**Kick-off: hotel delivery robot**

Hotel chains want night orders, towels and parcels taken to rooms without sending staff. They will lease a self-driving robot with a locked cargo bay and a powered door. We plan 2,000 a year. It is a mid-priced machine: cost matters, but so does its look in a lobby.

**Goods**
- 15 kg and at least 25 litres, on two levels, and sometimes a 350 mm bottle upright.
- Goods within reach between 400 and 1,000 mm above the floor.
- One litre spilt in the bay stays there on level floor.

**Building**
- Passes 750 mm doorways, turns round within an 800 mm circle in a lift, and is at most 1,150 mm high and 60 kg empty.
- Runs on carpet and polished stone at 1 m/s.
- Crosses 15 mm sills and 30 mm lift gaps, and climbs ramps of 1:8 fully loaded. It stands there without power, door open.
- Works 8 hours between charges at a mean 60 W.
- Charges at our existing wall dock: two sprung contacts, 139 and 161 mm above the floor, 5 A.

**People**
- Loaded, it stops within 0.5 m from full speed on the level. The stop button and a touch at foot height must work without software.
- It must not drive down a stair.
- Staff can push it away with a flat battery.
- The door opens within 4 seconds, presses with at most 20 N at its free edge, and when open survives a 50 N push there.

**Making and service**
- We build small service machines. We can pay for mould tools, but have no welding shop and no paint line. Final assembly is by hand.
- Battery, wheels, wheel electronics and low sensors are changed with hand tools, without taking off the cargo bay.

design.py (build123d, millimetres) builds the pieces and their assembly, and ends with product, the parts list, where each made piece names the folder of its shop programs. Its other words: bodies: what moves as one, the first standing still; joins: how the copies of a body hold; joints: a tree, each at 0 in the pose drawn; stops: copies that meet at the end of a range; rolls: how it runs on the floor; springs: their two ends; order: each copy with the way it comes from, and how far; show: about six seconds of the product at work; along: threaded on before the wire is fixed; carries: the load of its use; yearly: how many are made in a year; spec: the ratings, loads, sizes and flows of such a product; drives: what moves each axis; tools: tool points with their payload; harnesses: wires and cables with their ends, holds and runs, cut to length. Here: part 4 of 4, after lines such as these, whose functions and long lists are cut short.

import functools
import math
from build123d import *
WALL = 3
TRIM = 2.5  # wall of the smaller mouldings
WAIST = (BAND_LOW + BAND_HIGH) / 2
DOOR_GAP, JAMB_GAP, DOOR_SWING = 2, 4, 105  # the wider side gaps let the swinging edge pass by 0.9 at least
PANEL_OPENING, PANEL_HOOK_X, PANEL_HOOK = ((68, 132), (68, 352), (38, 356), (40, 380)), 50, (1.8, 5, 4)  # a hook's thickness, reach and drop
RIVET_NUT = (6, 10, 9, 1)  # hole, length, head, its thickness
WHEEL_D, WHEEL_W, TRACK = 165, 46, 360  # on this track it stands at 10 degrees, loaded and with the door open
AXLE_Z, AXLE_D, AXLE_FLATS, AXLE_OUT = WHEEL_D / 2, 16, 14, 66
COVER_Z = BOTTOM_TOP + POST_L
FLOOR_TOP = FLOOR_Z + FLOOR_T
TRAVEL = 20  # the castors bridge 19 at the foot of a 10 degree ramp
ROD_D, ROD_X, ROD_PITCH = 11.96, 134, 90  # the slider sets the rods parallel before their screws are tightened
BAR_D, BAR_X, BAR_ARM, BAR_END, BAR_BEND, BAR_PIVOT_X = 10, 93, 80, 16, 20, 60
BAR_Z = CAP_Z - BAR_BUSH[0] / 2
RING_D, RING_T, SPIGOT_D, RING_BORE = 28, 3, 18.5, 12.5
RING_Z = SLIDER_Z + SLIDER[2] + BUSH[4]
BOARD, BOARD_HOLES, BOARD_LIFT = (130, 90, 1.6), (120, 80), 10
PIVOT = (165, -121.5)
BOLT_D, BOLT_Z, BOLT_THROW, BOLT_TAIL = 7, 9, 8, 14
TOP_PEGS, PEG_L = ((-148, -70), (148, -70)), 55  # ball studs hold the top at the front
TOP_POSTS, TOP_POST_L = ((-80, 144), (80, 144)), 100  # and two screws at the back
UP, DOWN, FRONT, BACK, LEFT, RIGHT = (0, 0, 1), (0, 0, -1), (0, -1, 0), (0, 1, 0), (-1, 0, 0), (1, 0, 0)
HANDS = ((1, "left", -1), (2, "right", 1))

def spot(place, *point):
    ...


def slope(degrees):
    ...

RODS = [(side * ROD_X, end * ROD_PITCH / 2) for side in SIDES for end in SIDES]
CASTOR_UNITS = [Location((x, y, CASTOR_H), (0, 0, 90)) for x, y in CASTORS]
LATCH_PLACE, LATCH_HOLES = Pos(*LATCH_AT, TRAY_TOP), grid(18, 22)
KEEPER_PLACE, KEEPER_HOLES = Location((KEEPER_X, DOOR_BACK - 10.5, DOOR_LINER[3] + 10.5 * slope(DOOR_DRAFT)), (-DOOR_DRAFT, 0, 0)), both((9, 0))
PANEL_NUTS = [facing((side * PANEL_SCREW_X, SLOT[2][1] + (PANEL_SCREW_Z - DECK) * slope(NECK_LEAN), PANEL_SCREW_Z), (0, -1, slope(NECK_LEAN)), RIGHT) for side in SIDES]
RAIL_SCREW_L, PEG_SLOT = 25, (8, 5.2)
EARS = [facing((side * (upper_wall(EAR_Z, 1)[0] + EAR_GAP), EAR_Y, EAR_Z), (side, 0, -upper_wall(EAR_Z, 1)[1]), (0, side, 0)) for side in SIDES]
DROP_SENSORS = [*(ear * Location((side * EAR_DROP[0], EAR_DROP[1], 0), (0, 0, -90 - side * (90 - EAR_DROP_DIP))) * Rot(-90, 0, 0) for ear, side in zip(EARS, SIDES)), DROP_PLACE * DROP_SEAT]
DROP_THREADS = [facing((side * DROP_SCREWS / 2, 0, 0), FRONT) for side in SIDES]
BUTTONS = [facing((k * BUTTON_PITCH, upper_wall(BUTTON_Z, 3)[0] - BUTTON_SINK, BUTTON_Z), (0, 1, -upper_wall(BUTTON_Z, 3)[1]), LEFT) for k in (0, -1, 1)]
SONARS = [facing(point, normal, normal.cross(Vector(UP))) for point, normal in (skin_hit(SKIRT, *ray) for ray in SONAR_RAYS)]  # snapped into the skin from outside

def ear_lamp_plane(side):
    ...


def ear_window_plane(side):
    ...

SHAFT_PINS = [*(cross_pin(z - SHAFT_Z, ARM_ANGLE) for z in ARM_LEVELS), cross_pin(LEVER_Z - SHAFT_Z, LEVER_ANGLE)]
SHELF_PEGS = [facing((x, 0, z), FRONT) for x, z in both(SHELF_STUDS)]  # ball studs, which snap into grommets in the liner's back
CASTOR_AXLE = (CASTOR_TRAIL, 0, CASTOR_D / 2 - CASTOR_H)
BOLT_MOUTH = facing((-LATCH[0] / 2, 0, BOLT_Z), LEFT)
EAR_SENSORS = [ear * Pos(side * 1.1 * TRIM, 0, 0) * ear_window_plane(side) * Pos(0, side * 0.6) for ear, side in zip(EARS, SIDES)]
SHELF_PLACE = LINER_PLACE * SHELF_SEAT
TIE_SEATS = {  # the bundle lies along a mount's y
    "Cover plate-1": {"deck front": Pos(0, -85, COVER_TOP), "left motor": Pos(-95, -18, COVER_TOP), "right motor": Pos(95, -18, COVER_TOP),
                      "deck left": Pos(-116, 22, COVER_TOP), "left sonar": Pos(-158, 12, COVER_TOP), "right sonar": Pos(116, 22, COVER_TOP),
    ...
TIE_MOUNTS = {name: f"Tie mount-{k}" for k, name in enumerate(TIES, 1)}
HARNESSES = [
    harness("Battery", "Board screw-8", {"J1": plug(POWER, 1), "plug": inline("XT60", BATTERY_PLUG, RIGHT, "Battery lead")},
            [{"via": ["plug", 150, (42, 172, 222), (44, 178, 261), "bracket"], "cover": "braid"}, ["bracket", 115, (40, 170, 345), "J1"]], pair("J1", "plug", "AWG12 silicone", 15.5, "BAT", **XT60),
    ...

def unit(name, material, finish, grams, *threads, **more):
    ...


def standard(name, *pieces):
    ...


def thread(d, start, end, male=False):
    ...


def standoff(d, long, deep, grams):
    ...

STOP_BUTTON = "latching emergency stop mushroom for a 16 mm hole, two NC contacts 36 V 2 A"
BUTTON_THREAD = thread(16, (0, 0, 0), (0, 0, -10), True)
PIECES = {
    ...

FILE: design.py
    "Drop sensor": unit("laser time-of-flight distance sensor 30 to 2000 mm, 2 degree beam, 100 Hz, 5 V, pulse-width output, JST GH socket", "ABS", "black plastic", 7,
                        *[thread(3, spot(place, 0, 0, 0), spot(place, 0, 0, 8)) for place in DROP_THREADS]),
    "Range sensor": unit("time-of-flight range sensor 5 V, pulse-width output, with lead", "ABS", "black plastic", 8),
    "Door switch": unit("reed switch in housing, with leads", "ABS", "white plastic", 3),
    "Contact strip": unit("self-adhesive miniature safety edge switch 6 x 10, 10 N, four-wire, with leads", "TPE", "yellow plastic", 35),
    "Speaker": unit("speech loudspeaker with 52 mm square frame and 2.8 mm tabs, 8 ohm 5 W", "steel", "black paint", 110),
    "Waist LED strip": unit("flexible LED strip, blue, 12 V 3.6 W, 750 long", "PVC", "white plastic", 20),
    "Door LED strip": unit("LED strip, blue, 12 V 0.7 W, 150 long", "FR4", "white plastic", 5),
    "Wedge LED strip": unit("LED strip, blue, 12 V 0.5 W, 100 long", "FR4", "white plastic", 3),
    "Ear LED strip": unit("LED strip, blue, 12 V 0.25 W, 50 long", "FR4", "white plastic", 2),
    "Emergency stop button": unit(STOP_BUTTON, "PA6", "yellow plastic", 10, BUTTON_THREAD),
    "Emergency stop head": unit(STOP_BUTTON, "PA6", "red plastic", 6),
    "Power button": unit("latching push switch 16 mm, 36 V 2 A", "stainless steel", "stainless steel", 16, BUTTON_THREAD),
    "Release button": unit("momentary push button 16 mm, 36 V 2 A", "stainless steel", "stainless steel", 16, BUTTON_THREAD),
    "Button nut": unit("panel nut M16 x 1", "brass", "nickel", 3, thread(16, (0, 0, 0), (0, 0, 3))),
    "Slider bush": unit("flanged sintered bush 12 x 18 x 20, flange 24 x 3", "sintered bronze", "bronze", 23),
    **dict.fromkeys(("Foot bush", "Head bush"), unit("flanged sintered bush 8 x 12 x 8, flange 16 x 2", "sintered bronze", "bronze", 4.6)),
    "Cross pin": unit("slotted spring pin ISO 8752 4 x 20, heavy duty, 11.24 kN", "spring steel", "blackened steel", 1.2),
    "Grommet": unit("rubber grommet for a 30 mm hole, 30 x 24, 4 mm panel", "rubber", "black rubber", 4),
    "Trunk duct": unit("PVC cable duct 40 x 16 with lid, cut to 520", "PVC", "white plastic", 90),
    "Sealing plug": unit("push-in rubber sealing plug for a 16 mm hole", "rubber", "grey rubber", 1),
    "Panel nut": unit("blind rivet nut M4, flat head, sheet 0.5-3, steel", "zinc steel", "zinc steel", 1.4, thread(4, (0, 0, -RIVET_NUT[1] / 2), (0, 0, -RIVET_NUT[1]))),
    **dict.fromkeys(("Stud grommet", "Lead grommet"), unit("rubber grommet for a 16 mm hole, 16 x 7, 4 mm panel", "rubber", "black rubber", 1)),
    "Shelf grommet": unit("rubber grommet for a 16 mm hole, 16 x 7, 3 mm panel", "rubber", "black rubber", 1),
    "Plate grommet": unit("rubber grommet for a 16 mm hole, 16 x 7, 6 mm panel", "rubber", "black rubber", 1.5),
    **dict.fromkeys(("Ball stud", "Shelf stud"), unit("ball stud 8 mm, M4", "steel", "zinc steel", 5, thread(4, (0, 0, 0), (0, 0, 6), True))),
    "Tie mount": unit("self-adhesive cable tie mount 19 x 19", "PA6", "white plastic", 1),
    "Strip sleeve": unit("brass spacer sleeve 3.2 x 6 x 3", "brass", "nickel", 0.5),
    "Rail screw": unit("button head screw with collar ISO 7380-2 M4 x 25", "steel", "zinc steel", 2.8, thread(4, (0, 0, 0), (0, 0, -RAIL_SCREW_L), True)),
    "Strip washer": unit("large washer ISO 7093 M3, 3.2 x 9 x 0.8", "brass", "nickel", 0.4),
    **dict.fromkeys(("Board standoff", "Camera standoff"), standoff(3, BOARD_LIFT, 7.5, 2.2)),
    "Short standoff": standoff(4, PEG_L, 10, 17),
    **dict.fromkeys(("Long standoff", "Skirt standoff"), standoff(4, TOP_POST_L, 10, 35)),
    # Screws that go into tapped metal carry a polyamide locking patch (DIN 267-28), which these names leave out
    **standard("ISO4762 M6x10", "Stop peg"),
    **standard("ISO4762 M6x16", "Rod screw", "Cap screw", "Post screw", "Upright screw"),
    **standard("ISO4762 M6x25", "Castor screw"),
    **standard("ISO7380 M6x10", "Seat screw"),
    **standard("ISO7380 M4x6", "Deck screw", "Tray screw", "Saddle screw"),
    **standard("ISO7380 M4x8", "Strap screw", "Pack screw", "Angle screw", "Driver screw", "Battery door screw", "Skirt screw", "Computer screw", "Top screw"),
    **standard("ISO7380 M4x10", "Keeper screw", "Liner screw", "Scanner screw"),
    **standard("ISO7380 M4x12", "Arm screw"),
    **standard("ISO7380 M4x16", "Panel screw"),
    **standard("ISO7380 M4x20", "Packer screw"),
    **standard("ISO7380 M4x35", "Waist screw"),
    **standard("ISO7380 M3x8", "Sensor screw", "Lidar screw", "Camera screw", "Speaker screw", "Board screw", "Latch screw"),
    **standard("ISO7380 M3x6", "Motor screw"),
    **standard("TAPPING 3.5x13", "Door screw"),
    **standard("TAPPING 3.5x16", "Rim screw"),
    **standard("TAPPING 4.2x13", "Ear screw"),
    **standard("ISO10642 M6x20", "Floor screw"),
    **standard("ISO10642 M3x12", "Strip screw"),
    **standard("ISO10511 M3", "Strip nut"),
    **standard("ISO7040 M10", "Castor nut"),
    **standard("ISO7089 M4", "Packer washer"),
    **standard("NYLON M4", "Sealing washer"),
    **standard("CLINCH M3", "Speaker nut"),
    **standard("CLINCH M4", "Bracket nut", "Rail nut", "Scanner nut", "Shelf nut"),
    **standard("ISO4026 M5x8", "Set screw"),
    **standard("INSERT M4x8", "Top insert"),
    **standard("FOOT 10x3", "Door pad"),

    **standard("MAGNET 10x3", "Door magnet"),
}


# ---------------------------------------------------------------- links, joints and joins
def copies(name, first=1, last=None):
    return [f"{name}-{k}" for k in range(first, (last or first) + 1)]


def mounts_on(seat):
    return [TIE_MOUNTS[name] for name in TIE_SEATS[seat]]


def stator_parts(k):
    return [f"Hub motor {part}-{k}" for part in ("stator", "winding", "encoder", "brake")]


def rotor_parts(k):
    return [f"Hub motor rotor-{k}", f"Hub motor cover-{k}", f"Tyre-{k}", *copies("Hub motor bearing", 2 * k - 1, 2 * k)]


def slider_bushes(k, lower):
    return copies("Slider bush", 2 * k - 1 + 4 * lower, 2 * k + 4 * lower)


CASTOR_NAMES = ("front castor", "left castor", "right castor")
BODIES = {"chassis": ["Bottom plate-1"]}
JOINTS, STOPS, SPRINGS = [], [], []
for k, hand, side in HANDS:
    slide = f"{hand} suspension"
    BODIES[slide] = [f"Slider-{k}", f"Axle cap-{k}", *copies("Cap screw", 4 * k - 3, 4 * k), *slider_bushes(k, 0), *slider_bushes(k, 1),
                     f"Arm bush-{k}", f"Bar saddle-{k + 2}", *copies("Saddle screw", 2 * k - 1, 2 * k),
                     *copies("Spring ring", 2 * k - 1, 2 * k), *copies("Stop ring", 2 * k + 3, 2 * k + 4), *stator_parts(k)]  # the stop rings only lie on it
    # The robot's weight holds the slide against its springs; the wheel drops below 0 only where the floor falls away.
    BODIES[f"{hand} wheel"] = rotor_parts(k)
    JOINTS += [{"name": slide, "type": "slide", "on": "chassis", "moves": slide, "at": (side * ROD_X, 0, AXLE_Z), "axis": UP, "range": (-TRAVEL, TRAVEL), "holds_by": "load"},
               {"name": f"{hand} wheel", "type": "hinge", "on": slide, "moves": f"{hand} wheel", "at": (side * TRACK / 2, 0, AXLE_Z), "axis": RIGHT}]
    STOPS += [{"joint": slide, "at": -TRAVEL, "between": (f"Slider bush-{2 * k + 4}", f"Stop ring-{2 * k}")},
              {"joint": slide, "at": TRAVEL, "between": (f"Stop ring-{2 * k + 4}", f"Spring guide-{2 * k}")}]
    SPRINGS += [{"copy": f"Spring-{n}", "from": (slide, (*RODS[n - 1], RING_Z + RING_T)), "to": ("chassis", (*RODS[n - 1], COVER_Z - RING_T))} for n in (2 * k - 1, 2 * k)]
SPRINGS += [{"copy": "Anti-roll bar-1", "from": ("left suspension", (-BAR_X, 0, BAR_Z)), "to": ("right suspension", (BAR_X, 0, BAR_Z))}]
for k, (name, place) in enumerate(zip(CASTOR_NAMES, CASTOR_UNITS), 1):
    BODIES[f"{name} fork"], BODIES[f"{name} wheel"] = copies("Castor fork", k), copies("Castor wheel", k)
    JOINTS += [{"name": f"{name} swivel", "type": "hinge", "on": "chassis", "moves": f"{name} fork", "at": spot(place, 0, 0, 0), "axis": UP},
               {"name": f"{name} wheel", "type": "hinge", "on": f"{name} fork", "moves": f"{name} wheel", "at": spot(place, *CASTOR_AXLE), "axis": RIGHT}]
BODIES["door"] = ["Door liner-1", "Lower door skin-1", "Door diffuser-1", "Upper door skin-1", "Oval window-1", "Door LED strip-1", "Door magnet-1", "Door shaft-1", "Stop lever-1", "Stop peg-1",
                  "Keeper-1", "Nut plate-1", *copies("Keeper screw", 1, 2), *copies("Door screw", 1, 10), *copies("Hinge arm", 1, 2), *copies("Arm screw", 1, 6), *copies("Cross pin", 1, 3),
                  "Coupling output-1", "Coupling input-1", "Door motor shaft-1", *copies("Set screw", 1, 2)]
BODIES["bolt"] = ["Door latch bolt-1"]
BODIES["stop head"] = ["Emergency stop head-1"]
JOINTS += [{"name": "door", "type": "hinge", "on": "chassis", "moves": "door", "at": (*PIVOT, WAIST), "axis": UP, "range": (0, DOOR_SWING), "after": {"latch": BOLT_THROW}},
           {"name": "latch", "type": "slide", "on": "chassis", "moves": "bolt", "at": spot(LATCH_PLACE * BOLT_MOUTH, 0, 0, 0), "axis": RIGHT, "range": (0, BOLT_THROW)},
           {"name": "stop button", "type": "slide", "on": "chassis", "moves": "stop head", "at": spot(BUTTONS[0], 0, 0, 0), "axis": tuple(-Plane(BUTTONS[0]).z_dir), "range": (0, 4)}]
STOPS += [{"joint": "door", "at": 0, "between": ("Door liner-1", "Door pad-1")}, {"joint": "door", "at": DOOR_SWING, "between": ("Stop peg-1", "Cargo floor-1")}]

# The lenses, the sill, the duct and the bumper are glued; the rest is stuck on with adhesive tape
BONDED = [("Bumper-1", "Bottom plate-1"), *[(strip, "Bottom plate-1") for strip in copies("Contact strip", 1, 2)], ("Left wedge lens-1", "Skirt-1"), ("Right wedge lens-1", "Skirt-1"),
          ("Camera window-1", "Upper shell-1"), ("Oval window-1", "Door diffuser-1"), ("Display tape-1", "Top cover-1"), ("Display-1", "Display tape-1"),
          ("Battery pad-1", "Battery strap-1"), ("Battery pad-2", "Battery clamp-1"), ("Nut plate-1", "Door liner-1"), ("Liner sill-1", "Liner-1"), ("Trunk duct-1", "Top tray-1"),
          ("Waist LED strip-1", "Waist diffuser-1"), ("Door LED strip-1", "Door liner-1"), ("Door magnet-1", "Door liner-1"), ("Door switch-1", "Top tray-1"),
          *[(f"{piece}-{k}", f"{hand.title()} ear-1") for k, hand, _ in HANDS for piece in ("Ear lens", "Ear window", "Ear LED strip", "Range sensor")],
          *[(f"Wedge LED strip-{k}", f"Angle bracket-{k + 2}") for k in (1, 2)], *[(pad, "Liner-1") for pad in copies("Door pad", 1, 2)],
          *[(mount, seat) for seat in TIE_SEATS for mount in mounts_on(seat)]]
CROSS_PINS, CLINCHED = copies("Cross pin", 1, 3), {"Sensor bracket-1": copies("Scanner nut", 1, 4), "Shelf-1": copies("Shelf nut", 1, 2)}
for k in (1, 2):
    CLINCHED |= {f"Angle bracket-{k}": [f"Bracket nut-{k}", f"Bracket nut-{k + 2}"], f"Deck bracket-{k}": [f"Bracket nut-{k + 4}"],
                 f"Speaker bracket-{k}": copies("Speaker nut", 4 * k - 3, 4 * k), f"Waist rail-{k}": copies("Rail nut", k, 8)[::2]}
# Bushes, plugs and spring pins are sold oversize and drawn as fitted; the nuts are clinched and the inserts melted in
PRESSED = [("Foot bush-1", "Cargo floor-1"), ("Head bush-1", "Top tray-1"), *zip(CROSS_PINS, ("Hinge arm-1", "Hinge arm-2", "Stop lever-1")), *[(pin, "Door shaft-1") for pin in CROSS_PINS],
           *[(bush, f"Slider-{k}") for k in (1, 2) for bush in slider_bushes(k, 0) + slider_bushes(k, 1)], *[(insert, "Top cover-1") for insert in copies("Top insert", 1, 2)],
           *[(nut, sheet) for sheet, nuts in CLINCHED.items() for nut in nuts], *[(bung, "Liner-1") for bung in copies("Sealing plug", 1, 4)]]
SNAPPED = [*[(f"{stud}-{k}", f"{grommet}-{k}") for stud, grommet in (("Ball stud", "Stud grommet"), ("Shelf stud", "Shelf grommet")) for k in (1, 2)],
           *[(sonar, "Skirt-1") for sonar in copies("Ultrasonic sensor", 1, 4)], ("Ultrasonic sensor-5", "Battery door-1")]


# ---------------------------------------------------------------- order of assembly
def put(names, way=None, travel=40):
    return {"put": [names] if isinstance(names, str) else names, **({"from": tuple(way), "travel": travel} if way else {})}


def group(name, *steps):
    return {"group": name, "steps": list(steps)}


def axis_of(place, sign=1):
    return Plane(place).z_dir * sign


def clinched(sheet, nut_way, way, travel):
    """The nuts are pressed into the plated sheet before it is fitted."""
    return [group(sheet.lower(), put(sheet), put(CLINCHED[sheet], nut_way, 60)), put(f"@{sheet.lower()}", way, travel)]


def slider_steps(k, hand):
    return [group(f"{hand} slider", put(f"Slider-{k}"), put(slider_bushes(k, 0), UP), put(slider_bushes(k, 1), DOWN)), put(f"@{hand} slider", UP, 280)]


def wheel_steps(k):
    """From below into the finished suspension, as when a wheel is changed."""
    return [put(stator_parts(k) + rotor_parts(k), DOWN, 180), put(f"Axle cap-{k}", DOWN, 90), put(copies("Cap screw", 4 * k - 3, 4 * k), DOWN, 100)]


def drop_steps(k):
    side = Plane(DROP_SENSORS[k - 1]).y_dir
    return [put(f"Drop sensor-{k}", -side), put(copies("Sensor screw", 2 * k - 1, 2 * k), side)]


def rail_steps(k, hand, side):
    nuts = CLINCHED[f"Waist rail-{k}"]
    return [group(f"{hand} rail", put(f"Waist rail-{k}"), put(nuts[:2], DOWN, 60), put(nuts[2:], (side, 0, 0), 60)), put(f"@{hand} rail", (side, 0, 0), 60),
            put([f"Rail screw-{k}", f"Rail screw-{k + 2}"], (-side, 0, 0), 60)]


def ear_steps(k, hand, side):
    ear = EARS[k - 1]
    return [group(f"{hand} ear", put(f"{hand.title()} ear-1"), put(f"Ear lens-{k}", axis_of(ear * ear_lamp_plane(side))), put(f"Ear window-{k}", axis_of(ear * ear_window_plane(side))),
                  put(f"Ear LED strip-{k}", axis_of(ear, -1)), {"put": [f"Range sensor-{k}"], "path": [tuple(axis_of(EAR_SENSORS[k - 1], -TRIM)), tuple(axis_of(ear, -40))]}),
            *drop_steps(k), put(f"@{hand} ear", axis_of(ear)), put(copies("Ear screw", 4 * k - 3, 4 * k), axis_of(ear, -1))]


# The body is built, wired and tested by itself. Four screws and three plugs join it to the base.
BODY_ORDER = [
    put("Cargo floor-1"), put("Foot bush-1", UP), put(copies("Upright", 1, 4), UP), put(copies("Upright screw", 1, 4), DOWN),
    *[step for hand in HANDS for step in rail_steps(*hand)], put("Body rim-1", DOWN), put(copies("Rim screw", 1, 6), UP, 500),
    group("liner", put("Liner-1"), put(["Liner sill-1", *copies("Door pad", 1, 2)], FRONT), put(copies("Shelf grommet", 1, 2), BACK)),
    {"put": ["@liner"], "path": [(0, 0, 4), (0, -360, 0)]}, put(copies("Sealing washer", 1, 4), UP), put(copies("Liner screw", 1, 4), UP),
    group("shelf", put("Shelf-1"), put(CLINCHED["Shelf-1"], axis_of(SHELF_PLACE * SHELF_PEGS[0])), put(copies("Shelf stud", 1, 2), axis_of(SHELF_PLACE * SHELF_PEGS[0], -1))),
    put("@shelf", (0, -1, slope(0.5)), 400), put("Lower shell-1", UP, 500),
    group("waist", put("Waist diffuser-1"), put("Waist LED strip-1", UP)), put("@waist", UP, 220),
    group("door", put("Door liner-1"), put(copies("Hinge arm", 1, 2), BACK), put(copies("Arm screw", 1, 6), FRONT, 90), put(["Door LED strip-1", "Door magnet-1", "Nut plate-1"], FRONT, 80),
          put("Lower door skin-1", FRONT, 70), put("Door diffuser-1", FRONT, 70), put("Upper door skin-1", FRONT, 70), put(copies("Door screw", 1, 10), BACK, 120),
          put("Oval window-1", FRONT, 50), put("Door shaft-1", UP, 520), put("Stop lever-1", DOWN), put("Stop peg-1", DOWN),
          *[put(pin, axis_of(place, -1)) for pin, place in zip(CROSS_PINS, SHAFT_PINS)]),
    {"put": ["@door"], "turn": {"at": (*PIVOT, WAIST), "axis": UP, "angle": 8}, "path": [(0, 0, 9), (-8.5, -19, 0), (-10, -17, 0), (0, 0, 13), (-7, -16, 0), (0, -160, 0)]},
    group("upper shell", put("Upper shell-1"), put("Camera window-1", FRONT), *[step for hand in HANDS for step in ear_steps(*hand)]),
    {"put": ["@upper shell"], "path": [(0, 0, 30), (1.2, -7, 0), (0, 0, 200)]}, put(copies("Waist screw", 1, 4), UP, 320),
    group("tray", put("Top tray-1"), put("Head bush-1", DOWN), put(["Door switch-1", *copies("Stud grommet", 1, 2), *copies("Lead grommet", 1, 2), *mounts_on("Top tray-1")], UP),
          put(["Door latch-1", "Door latch bolt-1"], UP), put(copies("Latch screw", 1, 4), UP)),
    put("@tray", UP, 120), put(copies("Upright screw", 5, 8), UP, 130), put("Keeper-1", UP, 110), put(copies("Keeper screw", 1, 2), axis_of(KEEPER_PLACE), 110),
    group("duct", put("Trunk duct-1"), put(mounts_on("Trunk duct-1"), FRONT)), put("@duct", UP, 620), put(["Coupling output-1", "Coupling input-1"], UP, 110),
    group("door drive", put("Motor bracket-1"), put(["Door motor-1", "Door motor shaft-1"], UP), put(copies("Motor screw", 1, 4), DOWN)),
    put("@door drive", UP, 110), put(copies("Set screw", 1, 2), BACK, 90), put(copies("Tray screw", 3, 4), UP, 120),
    group("top camera", put("Depth camera-2"), put(copies("Camera standoff", 1, 2), BACK), put("Camera bracket-1", BACK), put(copies("Camera screw", 3, 4), BACK)),
    put("@top camera", UP, 110), put("Computer-1", UP, 110), put(copies("Tray screw", 1, 2) + copies("Computer screw", 1, 4), UP, 120),
    put(copies("Board standoff", 9, 12), UP, 120), put("Control board-2", UP, 110), put(copies("Board screw", 9, 12), UP, 110),
    put(["Emergency stop button-1", "Emergency stop head-1"], axis_of(BUTTONS[0]), 130), put(["Power button-1", "Release button-1"], axis_of(BUTTONS[0]), 130),
    put(copies("Button nut", 1, 3), axis_of(BUTTONS[0], -1)),
    group("top", put("Top cover-1"), put(copies("Top insert", 1, 2), DOWN, 90), put("Display tape-1", UP, 70), put("Display-1", UP, 70),
          put(copies("Short standoff", 1, 2), DOWN, 90), put(copies("Ball stud", 1, 2), DOWN)),
    put(copies("Long standoff", 1, 2), UP, 120), put("@top", UP, 130), put(copies("Top screw", 1, 2), UP),
]
ORDER = [
    put("Bottom plate-1"),
    put(copies("Castor spacer", 1, 9), UP), put(copies("Castor seat", 1, 3), UP), put(copies("Castor screw", 1, 9), UP),
    *[put([f"Castor {part}-{k}" for part in ("head", "fork", "wheel")], DOWN, 60) for k in (1, 2, 3)], put(copies("Castor nut", 1, 3), UP),
    put(copies("Rod seat", 1, 4), DOWN, 100), put(copies("Seat screw", 1, 8), DOWN, 100),
    put(copies("Guide rod", 1, 4), UP, 60), put(copies("Rod screw", 1, 4), DOWN, 70), put(copies("Stop ring", 1, 4), UP, 230),
    *[step for k, hand, _ in HANDS for step in slider_steps(k, hand)],
    put(copies("Spring ring", 1, 4), UP, 150), put(copies("Stop ring", 5, 8), UP, 150), put(copies("Spring", 1, 4), UP, 150), put(copies("Spring guide", 1, 4), UP, 150),
    put(copies("Post", 1, 4), UP, 180), put(copies("Post screw", 1, 4), DOWN, 110),
    put("Battery stop-1", UP, 180), put("Battery-1", UP, 180), group("clamp", put("Battery clamp-1"), put("Battery pad-2", DOWN, 130)), put("@clamp", UP, 180),
    group("strap", put("Battery strap-1"), put("Battery pad-1", DOWN, 130)), put("@strap", UP, 180), put(copies("Strap screw", 1, 8), UP, 190),
    put("Reserve pack-1", UP, 180), put(copies("Pack screw", 1, 2), UP, 190), *clinched("Angle bracket-1", FRONT, UP, 180), *clinched("Angle bracket-2", FRONT, UP, 180),
    put(copies("Angle bracket", 3, 4), UP, 180), put(copies("Angle screw", 1, 8), UP, 190), put(copies("Wedge LED strip", 1, 2), FRONT, 80),
    put(["Plate grommet-1", *mounts_on("Bottom plate-1")], UP, 180),
    group("rear drop sensor", put("Drop bracket-1"), *drop_steps(3)), put("@rear drop sensor", DOWN, 100), put(copies("Sensor screw", 7, 8), DOWN, 100),
    group("scanner", put("Sensor bracket-1"), put(CLINCHED["Sensor bracket-1"], UP, 100), put("Depth camera-1", FRONT), put(copies("Camera screw", 1, 2), BACK, 90),
          put("Lidar-1", UP), put(copies("Lidar screw", 1, 4), DOWN, 30)),
    group("deck", put("Cover plate-1"), put(copies("Grommet", 1, 4), UP), put(copies("Post", 5, 8), UP), put(copies("Post screw", 9, 12), DOWN), put(mounts_on("Cover plate-1"), UP, 180),
          put("@scanner", FRONT, 100), put(copies("Scanner screw", 1, 4), DOWN), put(copies("Skirt standoff", 1, 4), UP, 190)),
    put("@deck", UP), put(copies("Post screw", 5, 8) + copies("Rod screw", 5, 8), UP, 200), *wheel_steps(1), *wheel_steps(2),
    group("anti-roll bar", put("Anti-roll bar-1"), *[{"put": copies(bush, 1, 2), "along": "Anti-roll bar-1"} for bush in ("Bar bush", "Arm bush")]),
    put(copies("Bar packer", 1, 2), DOWN, 100), put("@anti-roll bar", DOWN, 100), put(copies("Bar saddle", 1, 4), DOWN, 100),
    put(copies("Packer washer", 1, 4), DOWN, 100), put(copies("Packer screw", 1, 4) + copies("Saddle screw", 1, 4), DOWN, 100),
    *[step for k in (1, 2) for step in clinched(f"Speaker bracket-{k}", BACK, UP, 180) + clinched(f"Deck bracket-{k}", FRONT, UP, 180)],
    put("Wheel driver-1", UP, 180), put(copies("Deck screw", 1, 8) + copies("Driver screw", 1, 4), UP, 190),
    put(copies("Speaker", 1, 2), FRONT, 150), put(copies("Speaker screw", 1, 8), FRONT, 150),
    put(copies("Board standoff", 1, 8), UP, 190), put(["Power board-1", "Control board-1"], UP, 180), put(copies("Board screw", 1, 8), UP, 180),
    put("Contact strip-1", FRONT, 270), put("Contact strip-2", BACK, 270), put("Bumper-1", UP, 370),
    group("skirt", put("Skirt-1"), put(["Left wedge lens-1", "Right wedge lens-1"], FRONT, 80), put(copies("Panel nut", 1, 2), axis_of(PANEL_NUTS[0]), 190)),
    put("@skirt", UP, 360), put(copies("Skirt screw", 1, 4), UP, 80),
    group("body", *BODY_ORDER), put("@body", UP, 100), put(copies("Floor screw", 1, 4), UP), put(copies("Sealing plug", 1, 4), UP),  # through the open door
    {"put": ["Sensor panel-1"], "path": [(0, 0, PANEL_HOOK[2] + 1), (0, -190, 0)]}, put(copies("Panel screw", 1, 2), axis_of(PANEL_NUTS[0]), 190),
    group("battery door", put("Battery door-1"), put(copies("Charging strip", 1, 2), BACK), put(copies("Strip screw", 1, 4), BACK),
          *[put(copies(f"Strip {part}", 1, 4), FRONT, 90) for part in ("sleeve", "washer", "nut")]),
    put("@battery door", BACK, 90), put(copies("Battery door screw", 1, 6), BACK, 90),
    *[put(f"Ultrasonic sensor-{k}", axis_of(place), 90) for k, place in enumerate(SONARS, 1)],
]

product = {
    "name": "Hotel delivery robot",
    "yearly": 2000,
    "pieces": PIECES,
    "bodies": BODIES,
    "joins": [*[(*pair, "glue") for pair in BONDED], *[(*pair, "press") for pair in PRESSED], *[(*pair, "snap") for pair in SNAPPED],
              *[(nut, "Skirt-1", "crimp") for nut in copies("Panel nut", 1, 2)]],
    "joints": JOINTS,
    "stops": STOPS,
    "springs": SPRINGS,
    "drives": [*[{"joint": f"{hand} wheel", "by": (f"Hub motor stator-{k}", f"Hub motor rotor-{k}"), "rated": 6, "peak": 15, "speed": 700, "brake": True} for k, hand, _ in HANDS],  # 1 m/s
               {"joint": "door", "by": ("Door motor-1", "Door motor shaft-1"), "rated": 1.5, "peak": 1.5, "speed": 36},
               {"joint": "latch", "by": ("Door latch-1", "Door latch bolt-1"), "rated": 0.5, "peak": 2, "speed": 100}],
    "tools": [{"on": "Liner-1", "at": (0, -10, FLOOR_TOP + WALL), "payload_kg": 15}],
    "rolls": {"along": FRONT, "wheels": [*[(f"{hand} wheel", f"Tyre-{k}") for k, hand, _ in HANDS], *[(f"{name} wheel", f"Castor wheel-{k}") for k, name in enumerate(CASTOR_NAMES, 1)]]},
    "carries": [{"on": ["Liner-1"], "newtons": 100}, {"on": ["Shelf-1"], "newtons": 50}],
    "harnesses": HARNESSES,
    "order": ORDER,
    "show": [{"light": True, "seconds": 0.4}, {"move": {"roll": 500}, "seconds": 1.5}, {"move": {"latch": BOLT_THROW}, "seconds": 0.2}, {"move": {"door": DOOR_SWING}, "seconds": 3},
             {"move": {"door": 0}, "seconds": 3}, {"move": {"latch": 0}, "seconds": 0.2}, {"move": {"roll": 0}, "seconds": 1.5}],
    "spec": {"size": (500, 553, 1025), "grams": 50000, "volts": 25.2, "watts": 60, "run_hours": 8},
}
